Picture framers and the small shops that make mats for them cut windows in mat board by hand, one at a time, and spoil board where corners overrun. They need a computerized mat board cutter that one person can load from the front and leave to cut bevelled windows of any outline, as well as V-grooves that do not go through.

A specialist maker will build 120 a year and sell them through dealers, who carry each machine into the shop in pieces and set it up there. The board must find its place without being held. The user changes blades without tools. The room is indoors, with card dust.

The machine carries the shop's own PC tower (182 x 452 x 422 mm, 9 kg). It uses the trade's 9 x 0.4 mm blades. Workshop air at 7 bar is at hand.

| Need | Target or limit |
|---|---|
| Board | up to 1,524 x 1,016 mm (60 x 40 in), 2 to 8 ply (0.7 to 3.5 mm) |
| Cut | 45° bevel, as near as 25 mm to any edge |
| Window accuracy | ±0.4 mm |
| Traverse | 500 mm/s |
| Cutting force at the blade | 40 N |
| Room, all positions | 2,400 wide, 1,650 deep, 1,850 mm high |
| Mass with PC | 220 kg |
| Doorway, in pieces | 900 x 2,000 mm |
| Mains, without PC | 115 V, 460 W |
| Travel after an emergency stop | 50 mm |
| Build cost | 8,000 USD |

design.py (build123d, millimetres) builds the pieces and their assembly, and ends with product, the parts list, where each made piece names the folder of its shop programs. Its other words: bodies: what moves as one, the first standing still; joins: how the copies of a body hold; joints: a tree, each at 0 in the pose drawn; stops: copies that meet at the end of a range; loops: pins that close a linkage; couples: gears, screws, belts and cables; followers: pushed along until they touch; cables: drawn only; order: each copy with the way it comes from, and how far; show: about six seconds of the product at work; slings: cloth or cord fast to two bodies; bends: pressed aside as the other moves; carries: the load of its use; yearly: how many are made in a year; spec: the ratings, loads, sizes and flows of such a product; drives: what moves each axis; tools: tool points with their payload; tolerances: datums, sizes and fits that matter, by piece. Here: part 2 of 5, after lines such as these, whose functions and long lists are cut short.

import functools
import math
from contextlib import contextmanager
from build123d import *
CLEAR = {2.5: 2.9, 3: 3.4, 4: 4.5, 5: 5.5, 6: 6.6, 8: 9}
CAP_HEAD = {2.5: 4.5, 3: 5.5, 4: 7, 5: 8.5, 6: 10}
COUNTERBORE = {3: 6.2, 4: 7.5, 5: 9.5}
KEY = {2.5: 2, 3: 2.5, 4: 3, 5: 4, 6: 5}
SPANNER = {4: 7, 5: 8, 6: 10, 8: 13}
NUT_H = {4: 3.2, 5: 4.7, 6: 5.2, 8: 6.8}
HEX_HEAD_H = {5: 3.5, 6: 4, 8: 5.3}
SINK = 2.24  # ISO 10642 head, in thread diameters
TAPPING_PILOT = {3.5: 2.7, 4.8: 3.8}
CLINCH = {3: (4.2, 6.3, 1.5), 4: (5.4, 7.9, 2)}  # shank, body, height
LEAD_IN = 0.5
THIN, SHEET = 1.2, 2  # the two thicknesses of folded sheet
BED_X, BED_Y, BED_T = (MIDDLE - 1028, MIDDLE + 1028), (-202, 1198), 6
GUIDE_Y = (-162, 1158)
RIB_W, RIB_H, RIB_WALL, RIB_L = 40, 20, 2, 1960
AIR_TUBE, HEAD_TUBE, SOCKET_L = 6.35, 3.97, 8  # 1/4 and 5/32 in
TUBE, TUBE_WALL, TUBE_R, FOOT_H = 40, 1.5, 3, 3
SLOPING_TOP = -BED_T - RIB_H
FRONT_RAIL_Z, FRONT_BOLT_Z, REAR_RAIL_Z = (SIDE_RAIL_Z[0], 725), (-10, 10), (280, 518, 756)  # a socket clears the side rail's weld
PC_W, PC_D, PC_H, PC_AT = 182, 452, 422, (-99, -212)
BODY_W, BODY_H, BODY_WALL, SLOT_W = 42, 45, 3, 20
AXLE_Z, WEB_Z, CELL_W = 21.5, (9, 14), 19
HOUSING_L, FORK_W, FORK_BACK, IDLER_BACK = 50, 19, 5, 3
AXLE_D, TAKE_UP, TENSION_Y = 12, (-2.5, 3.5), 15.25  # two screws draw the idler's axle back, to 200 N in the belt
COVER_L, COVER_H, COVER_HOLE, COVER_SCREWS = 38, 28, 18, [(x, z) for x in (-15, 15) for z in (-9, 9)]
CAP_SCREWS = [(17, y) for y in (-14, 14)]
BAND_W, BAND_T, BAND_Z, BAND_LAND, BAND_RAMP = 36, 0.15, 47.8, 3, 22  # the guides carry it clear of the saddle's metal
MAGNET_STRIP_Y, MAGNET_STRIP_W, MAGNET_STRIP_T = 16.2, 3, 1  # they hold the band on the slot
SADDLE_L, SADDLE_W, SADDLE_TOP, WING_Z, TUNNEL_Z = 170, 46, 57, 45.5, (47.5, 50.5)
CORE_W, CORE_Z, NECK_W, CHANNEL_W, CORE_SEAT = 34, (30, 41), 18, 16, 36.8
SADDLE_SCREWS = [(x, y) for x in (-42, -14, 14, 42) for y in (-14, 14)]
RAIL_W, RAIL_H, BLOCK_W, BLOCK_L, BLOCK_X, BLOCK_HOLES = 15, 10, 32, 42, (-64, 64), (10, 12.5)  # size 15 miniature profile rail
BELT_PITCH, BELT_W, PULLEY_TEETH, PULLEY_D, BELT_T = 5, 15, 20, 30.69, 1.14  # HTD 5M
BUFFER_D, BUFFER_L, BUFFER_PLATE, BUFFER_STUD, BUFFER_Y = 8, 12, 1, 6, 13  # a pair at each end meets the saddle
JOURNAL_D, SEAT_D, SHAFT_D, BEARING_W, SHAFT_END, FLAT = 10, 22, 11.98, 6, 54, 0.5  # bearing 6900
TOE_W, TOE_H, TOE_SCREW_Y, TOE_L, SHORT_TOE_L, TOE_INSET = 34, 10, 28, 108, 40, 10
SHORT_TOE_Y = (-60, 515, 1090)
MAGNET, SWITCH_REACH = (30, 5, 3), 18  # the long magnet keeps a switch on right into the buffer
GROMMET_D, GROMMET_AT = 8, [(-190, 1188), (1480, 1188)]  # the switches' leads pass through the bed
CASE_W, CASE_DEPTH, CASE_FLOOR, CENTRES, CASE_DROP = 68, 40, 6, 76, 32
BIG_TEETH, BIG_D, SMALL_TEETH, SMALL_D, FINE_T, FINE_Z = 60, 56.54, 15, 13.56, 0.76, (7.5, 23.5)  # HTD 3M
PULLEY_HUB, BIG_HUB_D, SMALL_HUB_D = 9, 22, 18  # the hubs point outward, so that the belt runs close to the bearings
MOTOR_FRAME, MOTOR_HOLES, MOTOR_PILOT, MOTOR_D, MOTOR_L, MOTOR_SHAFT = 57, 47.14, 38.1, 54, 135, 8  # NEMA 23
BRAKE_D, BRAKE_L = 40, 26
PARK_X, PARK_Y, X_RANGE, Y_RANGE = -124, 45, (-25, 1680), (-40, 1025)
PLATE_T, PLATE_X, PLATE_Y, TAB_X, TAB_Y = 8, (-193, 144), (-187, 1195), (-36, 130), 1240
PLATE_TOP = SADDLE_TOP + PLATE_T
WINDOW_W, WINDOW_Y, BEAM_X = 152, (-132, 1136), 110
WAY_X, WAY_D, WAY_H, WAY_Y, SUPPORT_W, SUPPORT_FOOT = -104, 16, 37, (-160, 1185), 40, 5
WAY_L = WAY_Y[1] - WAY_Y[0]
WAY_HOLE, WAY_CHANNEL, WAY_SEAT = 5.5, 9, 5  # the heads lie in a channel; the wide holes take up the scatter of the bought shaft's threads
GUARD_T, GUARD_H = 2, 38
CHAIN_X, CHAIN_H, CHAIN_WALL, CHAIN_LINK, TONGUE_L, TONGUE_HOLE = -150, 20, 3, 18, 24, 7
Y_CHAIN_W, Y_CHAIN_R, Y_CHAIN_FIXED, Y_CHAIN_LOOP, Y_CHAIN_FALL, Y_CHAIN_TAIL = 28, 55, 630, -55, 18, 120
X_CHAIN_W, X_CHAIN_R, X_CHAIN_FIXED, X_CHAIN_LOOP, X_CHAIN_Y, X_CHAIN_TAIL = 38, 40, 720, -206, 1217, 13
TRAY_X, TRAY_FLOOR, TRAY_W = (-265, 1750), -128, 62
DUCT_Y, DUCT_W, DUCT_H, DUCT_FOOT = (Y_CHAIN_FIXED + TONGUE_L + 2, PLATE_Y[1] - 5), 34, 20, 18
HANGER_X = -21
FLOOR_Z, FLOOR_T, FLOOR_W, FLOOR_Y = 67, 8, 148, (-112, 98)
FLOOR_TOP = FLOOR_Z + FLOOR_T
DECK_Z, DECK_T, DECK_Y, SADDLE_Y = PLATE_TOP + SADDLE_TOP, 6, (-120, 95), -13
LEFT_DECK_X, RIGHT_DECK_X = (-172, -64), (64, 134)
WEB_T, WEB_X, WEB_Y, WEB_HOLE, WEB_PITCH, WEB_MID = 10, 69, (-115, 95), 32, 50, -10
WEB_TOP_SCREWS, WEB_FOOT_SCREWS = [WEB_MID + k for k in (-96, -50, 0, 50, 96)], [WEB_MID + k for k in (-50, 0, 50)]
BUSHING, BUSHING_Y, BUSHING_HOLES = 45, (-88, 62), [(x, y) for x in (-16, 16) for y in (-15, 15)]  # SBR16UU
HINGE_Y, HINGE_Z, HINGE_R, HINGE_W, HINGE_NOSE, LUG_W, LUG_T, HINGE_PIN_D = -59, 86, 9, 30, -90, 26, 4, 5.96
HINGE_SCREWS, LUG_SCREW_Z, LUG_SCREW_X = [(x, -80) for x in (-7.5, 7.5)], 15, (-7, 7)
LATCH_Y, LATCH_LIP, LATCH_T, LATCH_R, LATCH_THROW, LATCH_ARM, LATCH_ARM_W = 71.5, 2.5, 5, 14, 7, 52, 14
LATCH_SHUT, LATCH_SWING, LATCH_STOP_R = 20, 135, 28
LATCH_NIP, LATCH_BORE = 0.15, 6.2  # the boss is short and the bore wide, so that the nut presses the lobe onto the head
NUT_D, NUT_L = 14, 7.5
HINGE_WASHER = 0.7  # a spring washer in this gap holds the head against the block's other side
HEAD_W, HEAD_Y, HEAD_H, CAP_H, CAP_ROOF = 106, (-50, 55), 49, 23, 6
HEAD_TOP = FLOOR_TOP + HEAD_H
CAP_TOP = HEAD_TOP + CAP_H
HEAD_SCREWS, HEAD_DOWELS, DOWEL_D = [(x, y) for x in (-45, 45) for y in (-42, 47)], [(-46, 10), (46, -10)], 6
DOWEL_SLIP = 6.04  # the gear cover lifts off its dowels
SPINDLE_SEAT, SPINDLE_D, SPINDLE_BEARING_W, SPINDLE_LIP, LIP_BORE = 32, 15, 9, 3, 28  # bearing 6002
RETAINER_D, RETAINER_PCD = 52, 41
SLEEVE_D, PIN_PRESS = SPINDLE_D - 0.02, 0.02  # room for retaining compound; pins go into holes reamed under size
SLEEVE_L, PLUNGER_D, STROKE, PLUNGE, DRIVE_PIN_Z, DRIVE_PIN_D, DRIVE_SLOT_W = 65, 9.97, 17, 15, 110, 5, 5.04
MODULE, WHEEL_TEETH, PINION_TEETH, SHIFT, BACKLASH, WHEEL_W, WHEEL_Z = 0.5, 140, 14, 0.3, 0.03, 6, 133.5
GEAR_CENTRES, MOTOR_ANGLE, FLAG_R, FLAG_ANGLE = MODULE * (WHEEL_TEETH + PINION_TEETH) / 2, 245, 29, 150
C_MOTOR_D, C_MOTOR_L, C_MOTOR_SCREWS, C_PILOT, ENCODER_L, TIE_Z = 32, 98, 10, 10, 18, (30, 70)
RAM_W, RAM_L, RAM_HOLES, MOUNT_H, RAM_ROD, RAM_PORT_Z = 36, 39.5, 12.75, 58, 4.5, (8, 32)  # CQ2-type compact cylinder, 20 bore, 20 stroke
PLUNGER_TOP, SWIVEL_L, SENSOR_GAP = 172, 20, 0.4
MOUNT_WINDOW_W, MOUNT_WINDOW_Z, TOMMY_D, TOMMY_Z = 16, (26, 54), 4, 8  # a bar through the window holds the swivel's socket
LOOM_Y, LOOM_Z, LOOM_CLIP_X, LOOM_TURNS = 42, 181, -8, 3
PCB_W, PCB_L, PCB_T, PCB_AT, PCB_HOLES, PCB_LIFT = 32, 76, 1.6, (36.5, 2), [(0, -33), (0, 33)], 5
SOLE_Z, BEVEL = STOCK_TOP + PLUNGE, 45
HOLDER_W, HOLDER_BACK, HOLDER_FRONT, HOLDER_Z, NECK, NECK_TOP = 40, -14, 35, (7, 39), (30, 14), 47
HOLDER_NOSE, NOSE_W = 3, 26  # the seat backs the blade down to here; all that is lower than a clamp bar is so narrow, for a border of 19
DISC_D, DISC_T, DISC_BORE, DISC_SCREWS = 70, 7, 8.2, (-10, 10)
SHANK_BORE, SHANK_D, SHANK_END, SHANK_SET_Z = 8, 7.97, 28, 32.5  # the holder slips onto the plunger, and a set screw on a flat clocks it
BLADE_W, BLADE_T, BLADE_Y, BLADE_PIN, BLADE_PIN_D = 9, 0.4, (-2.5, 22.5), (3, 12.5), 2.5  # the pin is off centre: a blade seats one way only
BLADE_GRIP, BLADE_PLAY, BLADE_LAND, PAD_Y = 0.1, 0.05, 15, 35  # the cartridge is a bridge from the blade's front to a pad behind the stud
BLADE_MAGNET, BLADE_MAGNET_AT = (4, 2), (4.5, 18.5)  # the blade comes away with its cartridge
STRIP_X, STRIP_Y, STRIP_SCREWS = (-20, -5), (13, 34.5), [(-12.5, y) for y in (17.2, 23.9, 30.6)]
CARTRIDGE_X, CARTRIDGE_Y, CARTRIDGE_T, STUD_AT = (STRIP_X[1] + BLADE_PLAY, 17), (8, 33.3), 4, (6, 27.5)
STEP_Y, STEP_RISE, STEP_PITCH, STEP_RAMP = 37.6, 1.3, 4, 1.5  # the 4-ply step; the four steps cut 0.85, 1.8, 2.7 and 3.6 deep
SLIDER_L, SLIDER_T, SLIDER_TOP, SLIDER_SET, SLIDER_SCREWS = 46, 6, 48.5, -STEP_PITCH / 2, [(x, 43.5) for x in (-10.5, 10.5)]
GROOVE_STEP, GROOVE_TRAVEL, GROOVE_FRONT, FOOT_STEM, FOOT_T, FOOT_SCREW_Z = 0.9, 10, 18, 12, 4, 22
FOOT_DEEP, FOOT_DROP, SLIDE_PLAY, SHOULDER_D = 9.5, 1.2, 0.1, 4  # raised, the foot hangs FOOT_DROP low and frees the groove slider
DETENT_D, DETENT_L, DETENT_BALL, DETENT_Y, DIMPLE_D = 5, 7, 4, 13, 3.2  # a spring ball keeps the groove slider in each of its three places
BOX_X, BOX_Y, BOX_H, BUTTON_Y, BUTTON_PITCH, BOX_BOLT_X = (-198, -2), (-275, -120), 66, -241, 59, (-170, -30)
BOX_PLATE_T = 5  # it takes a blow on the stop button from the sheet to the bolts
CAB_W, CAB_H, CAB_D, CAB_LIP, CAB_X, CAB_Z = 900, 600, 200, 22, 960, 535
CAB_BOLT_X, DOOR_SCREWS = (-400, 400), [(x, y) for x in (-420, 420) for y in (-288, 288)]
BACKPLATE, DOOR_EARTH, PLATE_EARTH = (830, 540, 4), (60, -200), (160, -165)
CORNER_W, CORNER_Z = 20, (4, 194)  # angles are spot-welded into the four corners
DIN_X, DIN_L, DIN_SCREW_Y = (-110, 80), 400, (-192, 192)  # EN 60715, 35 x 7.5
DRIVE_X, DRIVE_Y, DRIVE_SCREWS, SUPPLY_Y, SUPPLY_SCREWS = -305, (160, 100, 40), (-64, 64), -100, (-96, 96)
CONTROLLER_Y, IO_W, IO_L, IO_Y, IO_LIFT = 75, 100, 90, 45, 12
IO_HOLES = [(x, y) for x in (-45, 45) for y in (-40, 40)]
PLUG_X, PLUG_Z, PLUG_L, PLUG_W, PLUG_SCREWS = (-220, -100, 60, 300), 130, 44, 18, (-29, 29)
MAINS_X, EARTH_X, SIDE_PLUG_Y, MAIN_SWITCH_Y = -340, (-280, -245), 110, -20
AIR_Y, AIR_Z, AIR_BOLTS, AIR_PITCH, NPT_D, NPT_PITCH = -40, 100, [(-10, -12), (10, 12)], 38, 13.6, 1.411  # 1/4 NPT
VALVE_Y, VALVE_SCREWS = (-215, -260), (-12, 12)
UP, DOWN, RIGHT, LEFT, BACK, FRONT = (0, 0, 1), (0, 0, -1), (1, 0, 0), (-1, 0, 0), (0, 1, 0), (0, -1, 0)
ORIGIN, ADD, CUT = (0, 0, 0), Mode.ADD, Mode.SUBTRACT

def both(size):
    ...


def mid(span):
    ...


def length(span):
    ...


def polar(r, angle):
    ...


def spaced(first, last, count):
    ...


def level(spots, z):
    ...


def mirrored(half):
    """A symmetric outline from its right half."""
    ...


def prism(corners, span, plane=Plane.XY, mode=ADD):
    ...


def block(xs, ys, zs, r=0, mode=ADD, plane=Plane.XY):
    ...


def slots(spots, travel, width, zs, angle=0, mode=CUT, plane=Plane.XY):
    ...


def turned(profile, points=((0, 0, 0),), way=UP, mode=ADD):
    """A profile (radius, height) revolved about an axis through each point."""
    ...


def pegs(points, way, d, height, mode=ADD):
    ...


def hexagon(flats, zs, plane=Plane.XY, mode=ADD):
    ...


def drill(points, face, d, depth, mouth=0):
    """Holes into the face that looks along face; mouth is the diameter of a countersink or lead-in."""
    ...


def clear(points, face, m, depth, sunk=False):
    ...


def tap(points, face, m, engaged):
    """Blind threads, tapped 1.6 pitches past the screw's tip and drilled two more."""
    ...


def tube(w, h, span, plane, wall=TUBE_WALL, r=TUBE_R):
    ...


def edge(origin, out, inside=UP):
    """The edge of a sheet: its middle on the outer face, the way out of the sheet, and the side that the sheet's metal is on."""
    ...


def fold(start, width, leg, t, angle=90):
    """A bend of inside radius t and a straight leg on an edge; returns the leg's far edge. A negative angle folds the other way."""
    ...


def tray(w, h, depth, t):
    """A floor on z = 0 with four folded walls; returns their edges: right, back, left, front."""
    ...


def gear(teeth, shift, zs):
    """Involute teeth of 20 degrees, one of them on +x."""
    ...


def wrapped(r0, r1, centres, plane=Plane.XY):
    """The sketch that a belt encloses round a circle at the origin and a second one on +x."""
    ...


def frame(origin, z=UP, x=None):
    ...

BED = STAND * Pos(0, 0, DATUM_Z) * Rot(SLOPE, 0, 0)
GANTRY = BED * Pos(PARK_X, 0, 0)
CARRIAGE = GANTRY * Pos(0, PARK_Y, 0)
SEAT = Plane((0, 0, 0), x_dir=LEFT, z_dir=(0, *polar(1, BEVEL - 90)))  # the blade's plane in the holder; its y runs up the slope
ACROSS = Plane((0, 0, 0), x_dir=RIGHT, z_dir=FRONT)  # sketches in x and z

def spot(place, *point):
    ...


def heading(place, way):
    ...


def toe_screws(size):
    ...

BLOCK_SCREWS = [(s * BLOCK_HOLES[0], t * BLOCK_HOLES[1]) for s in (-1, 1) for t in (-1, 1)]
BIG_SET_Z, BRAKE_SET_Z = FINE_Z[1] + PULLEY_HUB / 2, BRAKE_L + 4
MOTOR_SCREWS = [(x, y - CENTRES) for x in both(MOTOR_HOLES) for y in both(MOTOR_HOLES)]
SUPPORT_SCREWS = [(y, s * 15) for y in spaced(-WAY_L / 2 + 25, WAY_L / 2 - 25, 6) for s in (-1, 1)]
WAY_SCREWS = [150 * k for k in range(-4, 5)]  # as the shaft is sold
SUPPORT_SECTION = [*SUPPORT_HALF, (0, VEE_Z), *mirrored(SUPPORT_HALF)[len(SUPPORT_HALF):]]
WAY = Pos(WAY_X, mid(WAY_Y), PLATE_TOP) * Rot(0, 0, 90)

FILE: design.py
BEAM_TOES = [Pos(BEAM_X, y, PLATE_TOP) * Rot(0, 0, turn) for y in SHORT_TOE_Y for turn in (-90, 90)]
GUARD_SCREWS = spaced(PLATE_Y[0] + 40, PLATE_Y[1] - 40, 5)
DUCT_SCREWS = [(CHAIN_X - DUCT_W / 2 - DUCT_FOOT + 6, y) for y in spaced(DUCT_Y[0] + 25, DUCT_Y[1] - 25, 3)]
Y_ANCHOR = [(CHAIN_X + s * TONGUE_HOLE, Y_CHAIN_FIXED + TONGUE_L / 2) for s in (-1, 1)]
HANGER_SCREWS = [(HANGER_X + s * 7, X_CHAIN_Y) for s in (-1, 1)]
X_TONGUE = [(X_CHAIN_LOOP + X_CHAIN_TAIL + TONGUE_L / 2 - PARK_X, X_CHAIN_Y + s * TONGUE_HOLE) for s in (-1, 1)]
X_TONGUE_Z = TRAY_FLOOR + 2 * X_CHAIN_R


def make_gantry_plate():
    (left, right), (low, high) = PLATE_X, PLATE_Y
    with BuildPart() as plate:
        prism([(left, low), (right, low, 4), (right, high, 4), (TAB_X[1], high, 3), (TAB_X[1], TAB_Y, 4), (TAB_X[0], TAB_Y, 4), (TAB_X[0], high, 6), (left, high)], (0, PLATE_T))
        block(both(WINDOW_W), WINDOW_Y, (0, PLATE_T), 12, CUT)
        clear([(x, at + y, PLATE_T) for at in GUIDE_Y for x, y in SADDLE_SCREWS], UP, 4, PLATE_T, sunk=True)
        threads = [spot(WAY, x, y, 0)[:2] for x, y in SUPPORT_SCREWS] + [spot(p, x, y, 0)[:2] for p in BEAM_TOES for x, y in toe_screws(SHORT_TOE_L)]
        drill(level(threads + DUCT_SCREWS + Y_ANCHOR + HANGER_SCREWS, PLATE_T), UP, 4, PLATE_T)
        tap([(left, y, PLATE_T / 2) for y in GUARD_SCREWS], LEFT, 4, 8)
    return plate.part


def make_shaft_support():
    with BuildPart() as support:
        prism(SUPPORT_SECTION, both(WAY_L), Plane.YZ)
        clear(level(SUPPORT_SCREWS, SUPPORT_FOOT), UP, 4, SUPPORT_FOOT)
        drill([(x, 0, WAY_SEAT) for x in WAY_SCREWS], DOWN, WAY_HOLE, WAY_H)
    return support.part


def make_chain_guard():
    with BuildPart() as guard:
        prism([(PLATE_Y[0], 0), (PLATE_Y[1], 0), (PLATE_Y[1], GUARD_H, 6), (PLATE_Y[0], GUARD_H, 24)], (0, GUARD_T))
        clear([(y, PLATE_T / 2, GUARD_T) for y in GUARD_SCREWS], UP, 4, GUARD_T)
    return guard.part


def make_cable_duct():
    size, bend, x = length(DUCT_Y), 2 * SHEET, CHAIN_X - DUCT_W / 2 - SHEET
    with BuildPart() as duct:
        block((x + SHEET - DUCT_FOOT, x), DUCT_Y, (0, SHEET))
        wall = fold(edge((x, mid(DUCT_Y), 0), RIGHT), size, DUCT_H - 2 * bend, SHEET)
        roof = fold(wall, size, DUCT_W - 2 * bend, SHEET, -90)
        fold(roof, size, DUCT_H - bend, SHEET)
        clear(level(DUCT_SCREWS, SHEET), UP, 4, SHEET)
    return duct.part


def make_chain_hanger():
    """Hangs behind the bed from the gantry's top end and draws the X chain along.."""
    wide, bend, foot_x, y = 30, 2 * SHEET, X_TONGUE[0][0], TAB_Y
    top, low = SADDLE_TOP - bend, X_TONGUE_Z + SHEET
    with BuildPart() as hanger:
        sides = [[(foot_x + s * wide / 2, low), (foot_x + s * wide / 2, low + 20), (HANGER_X + s * wide / 2, top - 20), (HANGER_X + s * wide / 2, top)] for s in (-1, 1)]
        prism(sides[1] + sides[0][::-1], (-y - SHEET, -y), ACROSS)
        fold(edge((HANGER_X, y + SHEET, top), UP, FRONT), wide, 32, SHEET)
        fold(edge((foot_x, y + SHEET, low), DOWN, FRONT), wide, 38, SHEET)
        clear(level(HANGER_SCREWS, SADDLE_TOP), UP, 4, SHEET)
        clear(level(X_TONGUE, X_TONGUE_Z), UP, 4, SHEET)
    return hanger.part


# ================================================================ carriage
LATCH_STOP_LAG = math.degrees(math.asin((LATCH_ARM_W + CAP_HEAD[5]) / 2 / LATCH_STOP_R))
LATCH_STOPS = [(x, LATCH_Y + y) for x, y in (polar(LATCH_STOP_R, LATCH_SHUT - LATCH_STOP_LAG), polar(LATCH_STOP_R, LATCH_SHUT + LATCH_SWING + LATCH_STOP_LAG))]
BUSHING_SCREWS = [(WAY_X + x, at + y) for at in BUSHING_Y for x, y in BUSHING_HOLES]
DECK_SCREWS = [(BEAM_X + y, SADDLE_Y + x) for x, y in SADDLE_SCREWS]
Y_LOOP = GANTRY * frame((CHAIN_X, Y_CHAIN_LOOP, PLATE_TOP + CHAIN_H / 2 + Y_CHAIN_R), RIGHT, BACK)  # the chain's bend: x up the slope, y out of the bed
X_LOOP = BED * frame((X_CHAIN_LOOP, X_CHAIN_Y, TRAY_FLOOR + CHAIN_H / 2 + X_CHAIN_R), FRONT, RIGHT)
Y_TAIL = CARRIAGE.inverse() * Y_LOOP * Rot(0, 0, -Y_CHAIN_FALL) * frame((Y_CHAIN_TAIL, Y_CHAIN_R - CHAIN_H / 2, 0), BACK, RIGHT)  # under the mouth of its moving end
RAMP_Y = round(Y_TAIL.position.Y + (Y_TAIL.position.Z - DECK_Z - DECK_T - SHEET) / math.tan(math.radians(Y_CHAIN_FALL)) + SHEET * math.tan(math.radians(Y_CHAIN_FALL / 2)), 3)
RAMP_SCREWS = [(CHAIN_X + s * 9, RAMP_Y + 14) for s in (-1, 1)]
Y_TONGUE = [(TONGUE_L / 4, s * TONGUE_HOLE) for s in (-1, 1)]


def make_carriage_floor():
    with BuildPart() as floor:
        block(both(FLOOR_W), FLOOR_Y, (0, FLOOR_T))
        prism([(-42, -42, 18), (42, -42, 18), (42, 51, 18), (-31, 51, 8), (-31, 34, 4), (-42, 34, 6)], (0, FLOOR_T), mode=CUT)  # the holder swings up through it
        clear([(s * WEB_X, y, 0) for s in (-1, 1) for y in WEB_FOOT_SCREWS], DOWN, 4, FLOOR_T, sunk=True)
        drill(level([*HINGE_SCREWS, *LATCH_STOPS, (0, LATCH_Y)], FLOOR_T), UP, 5, FLOOR_T)
    return floor.part


def make_carriage_web():
    high = DECK_Z - FLOOR_TOP
    with BuildPart() as web:
        prism([(WEB_Y[0] + 12, 0), (WEB_Y[1] - 12, 0), (WEB_Y[1], high - 18), (WEB_Y[1], high), (WEB_Y[0], high), (WEB_Y[0], high - 18)], both(WEB_T))
        drill([(WEB_MID + k * WEB_PITCH, high / 2, WEB_T / 2) for k in (-1.5, -0.5, 0.5, 1.5)], UP, WEB_HOLE, WEB_T)
        tap([(y, high, 0) for y in WEB_TOP_SCREWS], BACK, 5, 10)
        tap([(y, 0, 0) for y in WEB_FOOT_SCREWS], FRONT, 4, 8)
    return web.part


def make_left_deck():
    with BuildPart() as deck:
        block(LEFT_DECK_X, DECK_Y, (0, DECK_T), 2)
        clear(level([(-WEB_X, y) for y in WEB_TOP_SCREWS] + BUSHING_SCREWS, DECK_T), UP, 5, DECK_T)
        drill(level(RAMP_SCREWS, DECK_T), UP, 4, DECK_T)
    return deck.part


def make_right_deck():
    with BuildPart() as deck:
        block(RIGHT_DECK_X, DECK_Y, (0, DECK_T), 2)
        clear([(WEB_X, y, DECK_T) for y in WEB_TOP_SCREWS], UP, 5, DECK_T)
        clear(level(DECK_SCREWS, DECK_T), UP, 4, DECK_T)
    return deck.part


def make_chain_ramp():
    wide, under = 32, Pos(0, 0, -DECK_Z - DECK_T) * Y_TAIL
    with BuildPart() as ramp:
        block((CHAIN_X - wide / 2, CHAIN_X + wide / 2), (RAMP_Y, RAMP_Y + 22), (0, SHEET))
        fold(edge((CHAIN_X, RAMP_Y, 0), FRONT), wide, 40, SHEET, Y_CHAIN_FALL)
        clear(level(RAMP_SCREWS, SHEET), UP, 4, SHEET)
        drill([spot(under, x, y, 1) for x, y in Y_TONGUE], heading(under, UP), CLINCH[3][0], SHEET + 2)
    return ramp.part


def make_hinge_block():
    high, back, nose = HINGE_Z - FLOOR_TOP + HINGE_R, HINGE_R - 0.5, HINGE_NOSE - HINGE_Y
    with BuildPart() as hinge:
        prism([(nose, 0), (back, 0), (back, high, HINGE_R), (nose, high)], both(HINGE_W), Plane.YZ)  # the open head lies on its flat top
        drill([(HINGE_W / 2, 0, high - HINGE_R)], RIGHT, 6, HINGE_W, 6 + 2 * LEAD_IN)
        screws = [(x, y - HINGE_Y, high) for x, y in HINGE_SCREWS]
        clear(screws, UP, 5, high)
        drill(screws, UP, COUNTERBORE[5], 6)
        drill([(0, 0, 0)], DOWN, 4, high - HINGE_R)  # the pin's set screw
    return hinge.part


def make_hinge_lug():
    face, r = HEAD_Y[0] - HINGE_Y, 7
    with BuildPart() as lug:
        prism([(face, -r), (face, LUG_SCREW_Z + 6), (face - LUG_T, LUG_SCREW_Z + 6), (face - LUG_T, r, 3.2), (-r, r, r - 0.5), (-r, -r, r - 0.5)], both(LUG_W), Plane.YZ)
        drill([(LUG_W / 2, 0, 0)], RIGHT, 6, LUG_W, 6 + 2 * LEAD_IN)
        clear([(x, face - LUG_T, LUG_SCREW_Z) for x in LUG_SCREW_X], FRONT, 4, LUG_T)
    return lug.part


LUG_X = (-(HINGE_W + LUG_W) / 2, (HINGE_W + LUG_W) / 2 + HINGE_WASHER)


def make_hinge_pin():
    r, half = HINGE_PIN_D / 2, HINGE_W / 2 + LUG_W
    with BuildPart() as pin:
        turned([(0, -half), (r - LEAD_IN, -half), (r, LEAD_IN - half), (r, half - LEAD_IN), (r - LEAD_IN, half), (0, half)])
    return pin.part


def make_latch():
    lobe = polar(LATCH_THROW, -90 - LATCH_SHUT)
    with BuildPart() as latch:
        slots([(lobe[0] / 2, lobe[1] / 2)], LATCH_THROW, 2 * LATCH_R, (LATCH_LIP, LATCH_LIP + LATCH_T), -90 - LATCH_SHUT, ADD)
        slots([(LATCH_ARM / 2, 0)], LATCH_ARM, LATCH_ARM_W, (LATCH_LIP, LATCH_LIP + LATCH_T), 0, ADD)
        fillet([e for e in latch.edges().filter_by(Axis.Z) if 5 < e.center().X < 20 and abs(abs(e.center().Y) - LATCH_ARM_W / 2) < 0.01], 6)
        pegs([(0, 0, LATCH_NIP)], UP, 16, LATCH_LIP)
        drill([(0, 0, LATCH_NIP)], DOWN, LATCH_BORE, LATCH_LIP + LATCH_T, LATCH_BORE + 2 * LEAD_IN)
    return latch.part


STUD_TOP = LATCH_LIP + LATCH_T + NUT_L


def make_latch_stud():
    shoulder = LATCH_LIP + LATCH_T - 0.5
    with BuildPart() as stud:
        turned([(0, -7), (2, -7), (2.5, -6.5), (2.5, -1.5), (1.9, -1.5), (1.9, 0), (HINGE_PIN_D / 2, 0), (HINGE_PIN_D / 2, shoulder - 1.5), (1.5, shoulder - 1.5), (1.5, shoulder), (2, shoulder), (2, STUD_TOP - LEAD_IN), (1.5, STUD_TOP), (0, STUD_TOP)])
    return stud.part


def make_thumb_nut():
    r = NUT_D / 2
    with BuildPart() as nut:
        turned([(2, 0), (4.5, 0), (4.5, 4), (r - LEAD_IN, 4), (r, 4 + LEAD_IN), (r, NUT_L - LEAD_IN), (r - LEAD_IN, NUT_L), (2, NUT_L)])  # the rim is knurled
    return nut.part


# ================================================================ head
C_MOTOR_AT, SENSOR_AT = polar(GEAR_CENTRES, MOTOR_ANGLE), polar(FLAG_R, FLAG_ANGLE)
C_SCREWS = [(C_MOTOR_AT[0] + s * C_MOTOR_SCREWS, C_MOTOR_AT[1]) for s in (-1, 1)]
RETAINER_SCREWS = [polar(RETAINER_PCD / 2, 90 + 120 * k) for k in range(3)]
MOUNT_SCREWS, RAM_SCREWS = [(s * RAM_HOLES, -s * RAM_HOLES) for s in (-1, 1)], [(s * RAM_HOLES, s * RAM_HOLES) for s in (-1, 1)]
PCB_SCREWS = [(PCB_AT[0] + x, PCB_AT[1] + y) for x, y in PCB_HOLES]
LUG_SCREWS = [(at + x, HEAD_Y[0], HINGE_Z + LUG_SCREW_Z) for at in LUG_X for x in LUG_SCREW_X]
SPACER_L = HEAD_H - SPINDLE_LIP - 2 * SPINDLE_BEARING_W
HUB_Z = HEAD_TOP + 0.5  # the wave washer under the hub preloads the bearings
WHEEL_SET_Z = WHEEL_Z - 3.5


def make_head_body():
    with BuildPart() as body:
        block(both(HEAD_W), HEAD_Y, (0, HEAD_H), 3)
        drill([(0, 0, HEAD_H)], UP, SPINDLE_SEAT, HEAD_H - SPINDLE_LIP, SPINDLE_SEAT + 2 * LEAD_IN)
        drill([(0, 0, SPINDLE_LIP)], UP, LIP_BORE, SPINDLE_LIP)
        for s in (-1, 1):
            block(sorted((s * 24, s * 39)), (-34, 40), (HEAD_H - 36, HEAD_H), 6.5, CUT)  # lightening pockets
        tap(level(RETAINER_SCREWS, HEAD_H), UP, 3, 6)
        tap(level(HEAD_SCREWS, HEAD_H), UP, 4, 7)
        drill(level(HEAD_DOWELS, HEAD_H), UP, DOWEL_D, 7, DOWEL_D + 2 * LEAD_IN)
        tap([(x, y, z - FLOOR_TOP) for x, y, z in LUG_SCREWS], FRONT, 4, 6)
        slots([(0, LATCH_LIP + 8)], 36, 16, (-HEAD_Y[1], 6 - HEAD_Y[1]), plane=ACROSS)  # the latch bears on its lower lip, whose edge is broken to let it in
    return body.part


def make_gear_cover():
    room = CAP_H - CAP_ROOF
    with BuildPart() as cover:
        block(both(HEAD_W), HEAD_Y, (0, CAP_H), 3)
        with BuildSketch() as pocket:
            Circle(MODULE * WHEEL_TEETH / 2 + 3)
            with Locations(C_MOTOR_AT):
                SlotCenterToCenter(2 * C_MOTOR_SCREWS - 4, 18)
        extrude(pocket.sketch, room, mode=CUT)
        drill([(0, 0, room)], DOWN, 18, CAP_ROOF)
        drill([(*C_MOTOR_AT, CAP_H)], UP, C_PILOT, CAP_ROOF, C_PILOT + 2 * LEAD_IN)
        clear(level(C_SCREWS, room), DOWN, 3, CAP_ROOF, sunk=True)
        clear(level(MOUNT_SCREWS, room), DOWN, 4, CAP_ROOF, sunk=True)
        clear(level(HEAD_SCREWS, CAP_H), UP, 4, CAP_H)
        drill(level(HEAD_SCREWS, CAP_H), UP, COUNTERBORE[4], 5)
        drill(level(HEAD_DOWELS, 0), DOWN, DOWEL_SLIP, 7, DOWEL_D + 2 * LEAD_IN)
        drill([(*SENSOR_AT, CAP_H)], UP, 5, CAP_ROOF)
        tap(level(PCB_SCREWS, CAP_H), UP, 3, 5.4)
        tap([(LOOM_CLIP_X, LOOM_Y, CAP_H)], UP, 4, 7)
    return cover.part


def make_bearing_spacer():
    with BuildPart() as spacer:
        r = SPINDLE_SEAT / 2 - 0.1
        turned([(LIP_BORE / 2, 0), (r - 0.3, 0), (r, 0.3), (r, SPACER_L - 0.3), (r - 0.3, SPACER_L), (LIP_BORE / 2, SPACER_L)])
    return spacer.part


def make_bearing_retainer():
    with BuildPart() as ring:
        turned([(LIP_BORE / 2 + 0.5, 0), (RETAINER_D / 2, 0), (RETAINER_D / 2, SHEET), (LIP_BORE / 2 + 0.5, SHEET)])
        clear(level(RETAINER_SCREWS, SHEET), UP, 3, SHEET)
    return ring.part


def make_spindle_sleeve():
    r, bore = SLEEVE_D / 2, 5
    with BuildPart() as sleeve:
        turned([(bore, 0), (10, 0), (10, SPINDLE_LIP), (r, SPINDLE_LIP), (r, SLEEVE_L - LEAD_IN), (r - LEAD_IN, SLEEVE_L), (bore + LEAD_IN, SLEEVE_L), (bore, SLEEVE_L - LEAD_IN)])
        slots([(0, DRIVE_PIN_Z - FLOOR_TOP - STROKE / 2)], STROKE, DRIVE_SLOT_W, both(SPINDLE_D + 2), 90, plane=Plane.YZ)  # the drive pin slides here; the ends are the stroke's stops
        block((SPINDLE_D / 2 - FLAT, r), both(SPINDLE_D), (WHEEL_SET_Z - FLOOR_TOP - 3, WHEEL_SET_Z - FLOOR_TOP + 3), mode=CUT)
    return sleeve.part


def make_spindle_gear():
    r, top = SPINDLE_D / 2, WHEEL_Z - HUB_Z + WHEEL_W
    with BuildPart() as wheel:
        gear(WHEEL_TEETH, -SHIFT, (top - WHEEL_W, top))
        turned([(0, 0), (10, 0), (10, 2), (14, 2), (14, top - WHEEL_W), (0, top - WHEEL_W)])
        drill([(0, 0, 0)], DOWN, 2 * r, top, 2 * (r + LEAD_IN))
        drill([(14, 0, WHEEL_SET_Z - HUB_Z)], RIGHT, 4, 14)
        drill([(*SENSOR_AT, top)], UP, 6.5, WHEEL_W)  # the home sensor finds this hole
    return wheel.part


def make_pinion():
    with BuildPart() as pinion:
        gear(PINION_TEETH, SHIFT, (0, WHEEL_W + 1))
        drill([(0, 0, WHEEL_W + 1)], UP, 3, WHEEL_W + 1, 3.6)
    return pinion.part


DISC_Z = SOLE_Z + NECK_TOP


def make_plunger():
    r, shank, end, top, flat = PLUNGER_D / 2, SHANK_D / 2, SHANK_END - NECK_TOP, PLUNGER_TOP - DISC_Z, SHANK_SET_Z - NECK_TOP
    with BuildPart() as plunger:
        turned([(0, end), (shank - LEAD_IN, end), (shank, end + LEAD_IN), (shank, DISC_T), (r, DISC_T), (r, top - LEAD_IN), (r - LEAD_IN, top), (2.3, top), (2.3, top + 2), (3, top + 2), (3, top + 9), (2.4, top + 9.6), (0, top + 9.6)])
        drill([(r, 0, DRIVE_PIN_Z - DISC_Z)], RIGHT, DRIVE_PIN_D - PIN_PRESS, PLUNGER_D)
        block((SHANK_BORE / 2 - FLAT, r), both(PLUNGER_D), (flat - 3, flat + 3), mode=CUT)
    return plunger.part


def make_holder_disc():
    r = DISC_D / 2
    with BuildPart() as disc:
        turned([(0, 0), (r - LEAD_IN, 0), (r, LEAD_IN), (r, DISC_T - LEAD_IN), (r - LEAD_IN, DISC_T), (0, DISC_T)])
        drill([(0, 0, DISC_T)], UP, DISC_BORE, DISC_T, DISC_BORE + 0.6)
        clear([(x, 0, DISC_T) for x in DISC_SCREWS], UP, 4, DISC_T, sunk=True)
    return disc.part


def make_cylinder_mount():
    with BuildPart() as mount:
        block(both(RAM_W), both(RAM_W), (0, MOUNT_H), 4)
        drill([(0, 0, MOUNT_H)], UP, 19, MOUNT_H)
        block(both(MOUNT_WINDOW_W), MOUNT_WINDOW_Z, both(RAM_W), 4.5, CUT, Plane.YZ)
        tap(level(MOUNT_SCREWS, 0), DOWN, 4, 8)
        tap(level(RAM_SCREWS, MOUNT_H), UP, 5, 10.5)
    return mount.part


def make_head_board():
    with BuildPart() as board:
        block(both(PCB_W), both(PCB_L), (0, PCB_T))
        drill(level(PCB_HOLES, PCB_T), UP, 3.2, PCB_T)
    return board.part


# ================================================================ blade holder
def on_seat(spots):
    return [tuple(SEAT.from_local_coords((x, y, 0))) for x, y in spots]


def make_blade_holder():
    low, top = HOLDER_Z
    nose = [(-HOLDER_NOSE, low, 6.5), (low - 2 * HOLDER_NOSE, HOLDER_NOSE), (HOLDER_NOSE, HOLDER_NOSE)]
    with BuildPart() as holder:
        prism([(HOLDER_BACK, low), *nose, (HOLDER_FRONT, HOLDER_FRONT), (HOLDER_FRONT, top - 1.5), (HOLDER_FRONT - 1.5, top), (HOLDER_BACK, top)], both(HOLDER_W), Plane.YZ)
        for s in (-1, 1):
            block(sorted((s * NOSE_W / 2, s * HOLDER_W)), (HOLDER_BACK, HOLDER_FRONT), (0, low), mode=CUT)
        block(both(NECK[0]), both(NECK[1]), (top, NECK_TOP), 3)
        block(both(FOOT_STEM + 0.2), (HOLDER_BACK, HOLDER_BACK + FOOT_T), HOLDER_Z, mode=CUT)
        drill([(0, 0, NECK_TOP)], UP, SHANK_BORE, NECK_TOP - SHANK_END + 1, SHANK_BORE + 2 * LEAD_IN)
        drill([(HOLDER_W / 2, 0, SHANK_SET_Z)], RIGHT, 4, HOLDER_W / 2)
        drill([(HOLDER_W / 2, 0, SHANK_SET_Z)], RIGHT, CLEAR[4], 9)
        drill([(0, DETENT_Y, top)], UP, DETENT_D - PIN_PRESS, DETENT_L)
        tap([(x, 0, NECK_TOP) for x in DISC_SCREWS], UP, 4, 7)
        tap([(0, HOLDER_BACK + FOOT_T, FOOT_SCREW_Z)], FRONT, 3, 6)
        tap(on_seat(STRIP_SCREWS), SEAT.z_dir, 2.5, 4.5)
        tap(on_seat(SLIDER_SCREWS), SEAT.z_dir, 3, 4.5)
        tap(on_seat([STUD_AT]), SEAT.z_dir, 4, 6)
    return holder.part


def make_guide_strip():
    with BuildPart() as strip:
        block(STRIP_X, STRIP_Y, (0, CARTRIDGE_T))
        clear(level(STRIP_SCREWS, CARTRIDGE_T), UP, 2.5, CARTRIDGE_T, sunk=True)
    return strip.part


CARTRIDGE_TOP = BLADE_GRIP + CARTRIDGE_T


def make_blade_cartridge():
    (left, right), (low, top), x, recess = CARTRIDGE_X, CARTRIDGE_Y, STUD_AT[0], (0, BLADE_W + BLADE_PLAY)
    front = [(left, low), (NOSE_W / 2, low), (NOSE_W / 2, 16, 3), (right, 20)]
    tail = [(right, top), (x + 1.5, top, 1.6), (x + 1.5, STEP_Y, 1.4), (x - 1.5, STEP_Y, 1.4), (x - 1.5, top, 1.6), (left, top)]  # it stops on the depth slider
    with BuildPart() as cartridge:
        prism(front + tail, (0, CARTRIDGE_TOP))
        block(CARTRIDGE_X, (low, PAD_Y), (0, BLADE_GRIP), mode=CUT)
        block(recess, (low - 5, BLADE_Y[1]), (0, BLADE_T), 1.6, CUT)
        block(recess, (BLADE_LAND, BLADE_Y[1]), (0, BLADE_T + BLADE_GRIP), 1.6, CUT)
        drill([(*BLADE_PIN, CARTRIDGE_TOP)], UP, BLADE_PIN_D - PIN_PRESS, CARTRIDGE_TOP)
        drill([(*BLADE_MAGNET_AT, BLADE_T + BLADE_GRIP)], DOWN, BLADE_MAGNET[0] + 0.1, BLADE_MAGNET[1])
        slots([(x, STUD_AT[1] + STEP_RISE / 2)], 3 * STEP_RISE, 4.2, (0, CARTRIDGE_TOP), 90)
    return cartridge.part


def make_depth_slider():
    under_nose, flat = STUD_AT[0] - SLIDER_SET, STEP_PITCH - STEP_RAMP
    steps = [(under_nose + k * STEP_PITCH + s * flat / 2, STEP_Y + k * STEP_RISE) for k in (-2, -1, 0, 1) for s in (-1, 1)]  # 8, 6, 4 and 2 ply
    with BuildPart() as slider:
        prism([(-SLIDER_L / 2, steps[0][1]), *steps[1:-1], (SLIDER_L / 2, steps[-1][1]), (SLIDER_L / 2, SLIDER_TOP), (-SLIDER_L / 2, SLIDER_TOP)], (0, SLIDER_T))
        slots(SLIDER_SCREWS, 3 * STEP_PITCH - 0.3, 3.3, (0, SLIDER_T))
        slots(SLIDER_SCREWS, 3 * STEP_PITCH, COUNTERBORE[3], (SLIDER_T - 2.5, SLIDER_T))
    return slider.part


def make_groove_slider():
    """Slid across, it sets the foot one ply lower and then two, for V-grooves."""
    high, reach = NECK_TOP - HOLDER_Z[1] - SLIDE_PLAY, NECK[0] / 2
    with BuildPart() as slider:
        block((-reach - 7, reach + GROOVE_TRAVEL + 7), (HOLDER_BACK, GROOVE_FRONT), (0, high), 2)
        block((-reach, reach + GROOVE_TRAVEL), both(NECK[1] + 0.2), (0, high), 3.1, CUT)
        for part, depth in ((0.25, GROOVE_STEP), (0.75, GROOVE_STEP / 2)):  # two steps for the foot's tip; the third is the slider's underside
            block((-3.5, part * GROOVE_TRAVEL), (HOLDER_BACK - 3, HOLDER_BACK + FOOT_T + 1.7), (0, depth), 1.6, CUT)
        drill([(GROOVE_TRAVEL / 2, GROOVE_FRONT, (high + SLIDE_PLAY) / 2)], BACK, 3, GROOVE_FRONT)
        drill([(x, DETENT_Y, 0) for x in (0, GROOVE_TRAVEL / 2, GROOVE_TRAVEL)], DOWN, 2, 1.2, DIMPLE_D)
    return slider.part


def make_foot():
    top, sole = HOLDER_Z[1] + GROOVE_STEP, 5
    half = [(NOSE_W / 2, 0, 2.4), (NOSE_W / 2, sole, 2.4), (FOOT_STEM / 2, sole, 1.6), (FOOT_STEM / 2, top - 3), (2, top - 1.5), (2, top)]
    with BuildPart() as foot:
        prism(mirrored(half), (0, FOOT_DEEP))
        block(both(40), (sole + 1.6, top), (FOOT_T - 2 * SLIDE_PLAY, FOOT_DEEP), mode=CUT)
        slots([(0, FOOT_SCREW_Z - SLIDE_PLAY)], 2 * FOOT_DROP, SHOULDER_D + 2 * SLIDE_PLAY, (0, FOOT_T), 90)
    return foot.part


# ================================================================ stop box and cabinet
BOX = BED * frame((mid(BOX_X), mid(BOX_Y), SLOPING_TOP), DOWN, LEFT)  # its face is z = 0, its walls rise in z
BUTTONS = [(k * BUTTON_PITCH, BUTTON_Y - mid(BOX_Y)) for k in (-1, 0, 1)]
BOX_BOLTS = [(mid(BOX_X) - x, GUIDE_Y[0] - mid(BOX_Y)) for x in BOX_BOLT_X]
BOX_SCREW_Y, BOX_SCREW_Z, BOX_GLAND = (-45, 45), BOX_H - 10, (-55, length(BOX_Y) / 2, 30)


def make_stop_box():
    with BuildPart() as box:
        tray(length(BOX_X), length(BOX_Y), BOX_H, THIN)
        drill(level(BUTTONS, 0), DOWN, 22.3, THIN)  # IEC 60947-5-1, 22 mm
        clear(level(BOX_BOLTS, 0), DOWN, 6, THIN)
        drill([BOX_GLAND], BACK, 16.3, THIN)
        for s in (-1, 1):
            drill([(s * length(BOX_X) / 2, y, BOX_SCREW_Z) for y in BOX_SCREW_Y], (s, 0, 0), 3.8, THIN)
    return box.part


def make_stop_box_plate():
    with BuildPart() as plate:
        block(both(length(BOX_X) - 5 * THIN), both(RIB_W), (0, BOX_PLATE_T), 3)
        clear([(x, 0, 0) for x, _ in BOX_BOLTS], DOWN, 6, BOX_PLATE_T)
    return plate.part


def make_stop_box_lid():
    half, deep = length(BOX_X) / 2 - 3 * THIN, length(BOX_Y) - 2 * THIN - 0.6
    with BuildPart() as lid:
        block((-half, half), both(deep), (0, THIN))
        for way in (LEFT, RIGHT):
            fold(edge(Vector(way) * half, way), deep, 15, THIN)
            drill([(way[0] * (half + 2 * THIN), y, BOX_H - BOX_SCREW_Z) for y in BOX_SCREW_Y], way, TAPPING_PILOT[3.5], THIN)
    return lid.part


CAB_BOLTS = [(x, z - CAB_Z) for x in CAB_BOLT_X for z in REAR_RAIL_Z]
TOP_PLUGS = [frame((x, CAB_H / 2, PLUG_Z), BACK, RIGHT) for x in PLUG_X]

SIDE_PLUG = frame((CAB_W / 2, SIDE_PLUG_Y, AIR_Z), RIGHT, BACK)
MAIN_SWITCH = frame((-CAB_W / 2, MAIN_SWITCH_Y, AIR_Z), LEFT, BACK)
AIR_WALL = frame((CAB_W / 2, 0, AIR_Z), RIGHT, DOWN)  # x toward the machine's front, y up
AIR_HOLES = [(x, AIR_Y + y) for x, y in AIR_BOLTS] + [(x, y) for y in VALVE_Y for x in VALVE_SCREWS]
VENTS = [(x, 130) for x in range(-200, 201, 20)]


def make_cabinet():
    with BuildPart() as cabinet:
        walls = tray(CAB_W, CAB_H, CAB_D - 2 * THIN, THIN)
        for wall in walls[1::2]:
            fold(wall, CAB_W - 4 * THIN, CAB_LIP - 2 * THIN, THIN)
        clear(level(CAB_BOLTS, 0), DOWN, 6, THIN)
        drill(level(DOOR_SCREWS, CAB_D), UP, CLINCH[4][0], THIN)
        for place in (*TOP_PLUGS, SIDE_PLUG, MAIN_SWITCH):
            block(both(PLUG_L + 0.6), both(PLUG_W + 0.6), (-THIN, 0), 0, CUT, Plane(place))
            clear([spot(place, x, 0, 0) for x in PLUG_SCREWS], heading(place, UP), 3, THIN)
        drill([spot(AIR_WALL, x, y, 0) for x, y in AIR_HOLES], RIGHT, CLINCH[4][0], THIN)
        drill([(MAINS_X, -CAB_H / 2, PLUG_Z)], FRONT, 16.3, THIN)
        clear([(x, -CAB_H / 2, PLUG_Z) for x in EARTH_X], FRONT, 5, THIN)
        slots(VENTS, 50, 6, (CAB_H / 2 - THIN, CAB_H / 2), 90, plane=ACROSS)
    return cabinet.part


def make_corner_angle(size=length(CORNER_Z)):
    """Its outer faces meet on the y axis."""
    with BuildPart() as angle:
        block((2 * THIN, CORNER_W), both(size), (0, THIN))
        fold(edge((2 * THIN, 0, 0), LEFT), size, CORNER_W - 2 * THIN, THIN)
    return angle.part


def make_side_lip():
    """Spot-welded to a side wall, it completes the rim that the door lies on.."""
    return make_corner_angle(CAB_H - 2 * CAB_LIP - 1)


def make_cabinet_door():
    with BuildPart() as door:
        tray(CAB_W + 4 * THIN + 2, CAB_H + 4 * THIN + 2, 16, THIN)
        clear(level(DOOR_SCREWS, 0), DOWN, 4, THIN)
        clear([(*DOOR_EARTH, 0)], DOWN, 5, THIN)
        slots([(x, 220) for x, _ in VENTS], 50, 6, (0, THIN), 90)
    return door.part


PLATE_SCREWS = [(x, y) for x in DIN_X for y in DIN_SCREW_Y] + [(DRIVE_X + x, y) for y in DRIVE_Y for x in DRIVE_SCREWS] + [(DRIVE_X, SUPPLY_Y + y) for y in SUPPLY_SCREWS]


def make_backplate():
    with BuildPart() as plate:
        block(both(BACKPLATE[0]), both(BACKPLATE[1]), (0, BACKPLATE[2]), 5)
        clear(level(CAB_BOLTS, 0), DOWN, 6, BACKPLATE[2])
        clear([(*PLATE_EARTH, 0)], DOWN, 5, BACKPLATE[2])
        drill(level(PLATE_SCREWS, 0), DOWN, 4, BACKPLATE[2])
    return plate.part


def make_io_board():
    with BuildPart() as board:
        block(both(IO_W), both(IO_L), (0, PCB_T))
        drill(level(IO_HOLES, PCB_T), UP, 3.2, PCB_T)
    return board.part


# ================================================================ standard parts
SCREW_KINDS = {"Cap": "ISO4762", "Button": "ISO7380", "Countersunk": "ISO10642", "Hex": "ISO4017", "Set": "ISO4026"}


def make_screw(kind, m, size):
    r, key = m / 2, KEY.get(m, 6)
    shank = [(0, -size), (0.78 * r, -size), (r, 0.12 * m - size)]
    with BuildPart() as screw:
        if kind == "Cap":
            head, top = CAP_HEAD[m] / 2, m
            turned([*shank, (r, 0), (head, 0), (head, 0.9 * m), (0.9 * head, m), (0, m)])
        elif kind == "Button":
            head, top, key = 0.95 * m, 0.55 * m, 0.62 * m
            turned([*shank, (r, 0), (head, 0), (head, 0.08 * m), (0.82 * head, 0.34 * m), (0.45 * head, top), (0, top)])
        elif kind == "Countersunk":
            head, top, key = SINK * r, 0, 0.62 * m
            turned([*shank, (r, r - head), (head, 0), (0, 0)])
        else:
            top, key = 0, 0.5 * m
            turned([*shank, (r, 0), (0, 0)])
        if kind == "Hex":
            hexagon(SPANNER[m], (0, HEX_HEAD_H[m]))
        else:
            hexagon(key, (top - 0.4 * m, top), mode=CUT)
    return screw.part


def make_tapping_screw(d, size):
    with BuildPart() as screw:
        turned([(0, -size), (0.1 * d, -size), (d / 2, 0.8 * d - size), (d / 2, 0), (0.95 * d, 0), (0.95 * d, 0.48 * d), (0.64 * d, 0.83 * d), (0, 0.83 * d)])
    return screw.part


def make_nut(m, flats=None, height=None):
    with BuildPart() as nut:
        hexagon(flats or SPANNER[m], (0, height or NUT_H[m]))
        drill([(0, 0, 0)], DOWN, m, height or NUT_H[m])
    return nut.part


def make_ring(bore, outside, height):
    """Spacers, washers, pins and magnets, standing on z = 0."""
    with BuildPart() as ring:
        turned([(bore / 2, 0), (outside / 2, 0), (outside / 2, height), (bore / 2, height)])
    return ring.part


def make_race(bore, outside, height):
    with BuildPart() as race:
        turned([(bore / 2 + 0.3, 0), (outside / 2 - 0.3, 0), (outside / 2, 0.3), (outside / 2, height - 0.3), (outside / 2 - 0.3, height), (bore / 2 + 0.3, height), (bore / 2, height - 0.3), (bore / 2, 0.3)])
    return race.part


def make_clinch_nut(m):
    shank, body, height = CLINCH[m]
    with BuildPart() as nut:
        turned([(m / 2, -0.9), (shank / 2, -0.9), (shank / 2, 0), (body / 2, 0), (body / 2, height), (m / 2, height)])
    return nut.part


def make_gland():
    with BuildPart() as gland:
        turned([(4.2, -8), (8, -8), (8, 0), (7.6, 3.5), (7.6, 5.5), (10.6, 5.5), (10.6, 19), (7.6, 25), (4.2, 25)])
        hexagon(19, (0, 3.5))
        drill([(0, 0, 25)], UP, 8.4, 33)
    return gland.part


def make_earth_lug():
    with BuildPart() as lug:
        turned([(2.65, 0), (5, 0), (5, 0.8), (2.65, 0.8)])
        block((4, 9), both(4), (0, 0.8))
        pegs([(9, 0, 2)], RIGHT, 4, 9)
    return lug.part


def make_blanking_plug():
    with BuildPart() as plug:
        turned([(0, -SOCKET_L), (AIR_TUBE / 2, -SOCKET_L), (AIR_TUBE / 2, 0), (4.5, 0), (4.5, 6), (0, 6)])
    return plug.part


def make_loom_clip():
    high = LOOM_Z - CAP_TOP
    with BuildPart() as clip:
        pegs([ORIGIN], DOWN, 4, 7)
        pegs([ORIGIN], UP, 7, high - 9)
        turned([(8.2, -4), (10, -4), (10, 4), (8.2, 4)], [(0, 0, high)], RIGHT)
    return clip.part


def make_cable_hanger():
    with BuildPart() as hanger:
        tube(90, 32, both(20), Plane((0, 0, -16), x_dir=BACK, z_dir=RIGHT), 2, 4)
    return hanger.part


def make_shoulder_screw():
    with BuildPart() as screw:
        turned([(0, -FOOT_T - 6), (1.5, -FOOT_T - 6), (1.5, -FOOT_T), (SHOULDER_D / 2, -FOOT_T), (SHOULDER_D / 2, 0), (3.5, 0), (3.5, 3), (0, 3)])
        hexagon(2, (1, 3), mode=CUT)
    return screw.part


def make_grommet():
    r = GROMMET_D / 2
    with BuildPart() as grommet:
        turned([(1.7, -BED_T - 1), (r + 0.4, -BED_T - 1), (r + 0.4, -BED_T), (r, -BED_T), (r, 0), (r + 1.5, 0), (r + 1.5, 1.5), (1.7, 1.5)])
    return grommet.part


def make_tube_foot():
    with BuildPart() as foot:
        block(both(TUBE), both(TUBE), (0, FOOT_H), TUBE_R)
        block(both(TUBE - 2 * TUBE_WALL), both(TUBE - 2 * TUBE_WALL), (FOOT_H, 20), TUBE_R - TUBE_WALL)
        block(both(TUBE - 10), both(TUBE - 10), (FOOT_H + 2, 20), 2, CUT)
    return foot.part


# ================================================================ bought: the work and the PC
def make_sheet(size):
    with BuildPart() as sheet:
        block((0, size[0]), (0, size[1]), (0, size[2]))
    return sheet.part


INLET, INLET_AT = (24, 16, 16), (-51, 380)  # IEC 60320 C14


def make_pc_connector():
    with BuildPart() as connector:
        block(both(INLET[0]), both(INLET[1]), (-INLET[2], 0))
        block(both(INLET[0] + 6), both(INLET[1] + 6), (0, 30), 4)
        pegs([(0, 0, 30)], UP, 11, 15)
    return connector.part


def make_pc_tower():
    seam, face = 1.5, (-1.5, 0)
    with BuildPart() as pc:
        block(both(PC_W), (0, PC_D), (0, PC_H), 6)
        fillet(pc.faces().sort_by(Axis.Z)[-1].edges(), 4)
        for z in (PC_H - 64, PC_H - 108, PC_H - 152):  # 5.25 in bays
            block((-76, 76), (z, z + 42), face, 0, CUT, ACROSS)
            block((seam - 76, 76 - seam), (z + seam, z + 42 - seam), (-1.5, -0.3), 0, ADD, ACROSS)
        block((-68, 68), (PC_H - 46, PC_H - 30), face, 0, CUT, ACROSS)  # CD tray
        block((44, 64), (PC_H - 58, PC_H - 52), (-1, 1), 0, ADD, ACROSS)
        block((-76, 28), (PC_H - 194, PC_H - 166), face, 0, CUT, ACROSS)  # 3.5 in drive
        block((-70, 22), (PC_H - 178, PC_H - 174), (-8, 0), 0, CUT, ACROSS)
        block((4, 18), (PC_H - 189, PC_H - 183), (-2, 1), 0, ADD, ACROSS)
        drill([(58, 0, PC_H - 202)], FRONT, 20, 2)  # power button
        pegs([(58, 2, PC_H - 202)], FRONT, 16, 3)
        with BuildSketch(ACROSS):
            with BuildLine():
                ThreePointArc((-76, PC_H - 226), (0, PC_H - 242), (76, PC_H - 226))
                Line((-76, PC_H - 226), (76, PC_H - 226))
            make_face()
        extrude(amount=-4, mode=CUT)
        block((-14, 14), (PC_H - 282, PC_H - 254), face, 0, CUT, ACROSS)
        drill([(x, 0, PC_H - z) for x in (48, 62) for z in (248, 260, 272)], FRONT, 4, 2)
        with Locations((0, 22, PC_H / 2)):  # the seam behind the bezel
            add(Box(PC_W + 2, 1, PC_H + 2, mode=Mode.PRIVATE) - Box(PC_W - 2, 1, PC_H - 2, mode=Mode.PRIVATE), mode=CUT)
        slots([(x, PC_H - 90) for x in range(-50, 51, 10)], 50, 5, (-PC_D, 3 - PC_D), 90, plane=ACROSS)  # rear vents
        block(both(INLET[0]), both(INLET[1]), (-INLET[2], 0), 0, CUT, Plane((INLET_AT[0], PC_D, INLET_AT[1]), x_dir=RIGHT, z_dir=BACK))
    return pc.part


# ================================================================ bought: guides and drives
def rail_section(grow):
    half, top = RAIL_W / 2 + grow, WEB_Z[1] + RAIL_H + grow
    return mirrored([(half, WEB_Z[1]), (half, top - 4.5), (half - 1.2, top - 3.2), (half, top - 1.9), (half, top)])


def profile_rail(axis):
    with BuildPart() as rail:
        prism(rail_section(0), axis.rail, Plane.YZ)
        heads = [(x, 0, WEB_Z[1] + RAIL_H) for x in axis.rail_screws]  # the two holes between each pair are plugged
        drill(heads, UP, 3.6, RAIL_H)
        drill(heads, UP, 6, 4.5)
    return rail.part


def make_rail_block():
    with BuildPart() as runner:
        block(both(BLOCK_L), both(BLOCK_W), (WEB_Z[1] + 4, CORE_Z[0]))
        prism(rail_section(0.03), both(BLOCK_L), Plane.YZ, CUT)
        drill(level(BLOCK_SCREWS, CORE_Z[0]), UP, 3, 4)
    return runner.part


def toothed(d, teeth, groove, zs):
    pegs([(0, 0, zs[0])], UP, d, length(zs))
    pegs([(*polar(d / 2 - 0.15 * groove, 360 * k / teeth), zs[0]) for k in range(teeth)], UP, groove, length(zs), CUT)


def flanged_pulley(bore):
    wide = BELT_W + 1
    with BuildPart() as pulley:
        toothed(PULLEY_D, PULLEY_TEETH, 3.1, both(wide))
        pegs([(0, 0, wide / 2), (0, 0, -wide / 2 - 0.75)], UP, PULLEY_D + 4, 0.75)
        drill([(0, 0, wide)], UP, bore, 2 * wide)
    return pulley.part


def make_belt_pulley():
    with BuildPart() as pulley:
        add(flanged_pulley(12))
        drill([(PULLEY_D / 2, 0, 0)], RIGHT, 4, PULLEY_D / 2)
    return pulley.part


def make_idler_wheel():
    return flanged_pulley(21.06)


def make_idler_hub():
    half, bore = FORK_W / 2 - SLIDE_PLAY, AXLE_D / 2 + 0.02
    with BuildPart() as hub:
        turned([(bore, -half), (7.5, -half), (7.5, -8.5), (10.5, -8.5), (10.5, 8.5), (7.5, 8.5), (7.5, half), (bore, half)])
    return hub.part


def make_guide_shaft():
    with BuildPart() as shaft:
        pegs([(-WAY_L / 2, 0, 0)], RIGHT, WAY_D, WAY_L)
        drill([(x, 0, -WAY_D / 2) for x in WAY_SCREWS], DOWN, 4, 8)
    return shaft.part


def make_big_pulley():
    with BuildPart() as pulley:
        toothed(BIG_D, BIG_TEETH, 1.8, FINE_Z)
        pegs([(0, 0, FINE_Z[1])], UP, BIG_HUB_D, PULLEY_HUB)
        drill([(0, 0, 0)], DOWN, JOURNAL_D, CASE_DEPTH)
        drill([(BIG_HUB_D / 2, 0, BIG_SET_Z)], RIGHT, 4, BIG_HUB_D / 2)
    return pulley.part


def make_motor_pulley():
    with BuildPart() as pulley:
        toothed(SMALL_D, SMALL_TEETH, 1.8, FINE_Z)
        pegs([(0, 0, FINE_Z[0])], DOWN, SMALL_HUB_D, 1)
        pegs([(0, 0, FINE_Z[1])], UP, SMALL_HUB_D, PULLEY_HUB)
        drill([(0, 0, 0)], DOWN, MOTOR_SHAFT, CASE_DEPTH)
        drill([(SMALL_HUB_D / 2, 0, BIG_SET_Z)], RIGHT, 4, SMALL_HUB_D / 2)
    return pulley.part


def make_belt(d0, d1, centres, t):
    """Drawn as its corded back, without teeth, and closed, though the long belts end in their clamps."""
    with BuildPart() as belt:
        extrude(wrapped(d0 / 2 + t, d1 / 2 + t, centres), BELT_W / 2, both=True)
        extrude(wrapped(d0 / 2, d1 / 2, centres), BELT_W / 2, both=True, mode=CUT)
    return belt.part


def sealing_band(axis):
    """It lies on the slot, and the saddle's guides lift it as they pass."""
    near, far = axis.saddle - SADDLE_L / 2, axis.saddle + SADDLE_L / 2
    under = [(-HOUSING_L / 2, BODY_H), (near - BAND_RAMP, BODY_H), (near - BAND_LAND, BAND_Z), (far + BAND_LAND, BAND_Z), (far + BAND_RAMP, BODY_H), (axis.span + HOUSING_L / 2, BODY_H)]
    with BuildPart() as band:
        prism(under + [(x, z + BAND_T) for x, z in reversed(under)], both(BAND_W), ACROSS)
        clear([(at, y, BODY_H + BAND_T) for x, y in CAP_SCREWS for at in (x, axis.span - x)], UP, 3, BAND_T)
    return band.part


def magnet_strip(axis):
    with BuildPart() as strip:
        block((HOUSING_L / 2, axis.span - HOUSING_L / 2), both(MAGNET_STRIP_W), (0, MAGNET_STRIP_T))
    return strip.part


def make_bar_magnet():
    with BuildPart() as magnet:
        block(both(MAGNET[0]), both(MAGNET[1]), (0, MAGNET[2]))
    return magnet.part


def make_rubber_buffer():
    with BuildPart() as buffer:
        turned([(0, BUFFER_PLATE), (BUFFER_D / 2, BUFFER_PLATE), (BUFFER_D / 2, BUFFER_L, 1), (0, BUFFER_L)])
    return buffer.part


def make_buffer_core():
    with BuildPart() as core:
        pegs([ORIGIN], UP, BUFFER_D, BUFFER_PLATE)
        pegs([ORIGIN], DOWN, 3, BUFFER_STUD)
    return core.part


def make_servo_stator():
    with BuildPart() as motor:
        block(both(MOTOR_FRAME), both(MOTOR_FRAME), (-5, 0), 4)
        turned([(0, 1.6), (MOTOR_PILOT / 2 - 0.02, 1.6), (MOTOR_PILOT / 2 - 0.02, -5), (MOTOR_D / 2, -5), (MOTOR_D / 2, 22 - MOTOR_L), (MOTOR_D / 2 - 3, 22 - MOTOR_L), (MOTOR_D / 2 - 3, -MOTOR_L), (0, -MOTOR_L)])
        drill([(x, y + CENTRES, 0) for x, y in MOTOR_SCREWS], UP, 5, 5)
        drill([(0, 0, 1.6)], UP, MOTOR_SHAFT + 0.06, 10)
        drill([(0, 0, -8.4)], UP, 32, 82)
    return motor.part


def make_servo_rotor():
    with BuildPart() as rotor:
        pegs([(0, 0, -9)], UP, MOTOR_SHAFT, FINE_Z[1] + PULLEY_HUB + 9)
        pegs([(0, 0, -90.3)], UP, 31.4, 81.8)
        block((MOTOR_SHAFT / 2 - FLAT, MOTOR_SHAFT), both(MOTOR_SHAFT), (FINE_Z[1] - 3, CASE_DEPTH), mode=CUT)
    return rotor.part


def make_brake_coil():
    with BuildPart() as brake:
        block(both(COVER_L + 4), both(COVER_H + 4), (0, 4), 4)
        pegs([(0, 0, 0)], UP, BRAKE_D, BRAKE_L)
        drill(level(COVER_SCREWS, BRAKE_L), UP, 6.6, BRAKE_L - 4)
        clear(level(COVER_SCREWS, 4), UP, 3, 4)
        drill([(0, 0, BRAKE_L)], UP, 19.6, BRAKE_L)
    return brake.part
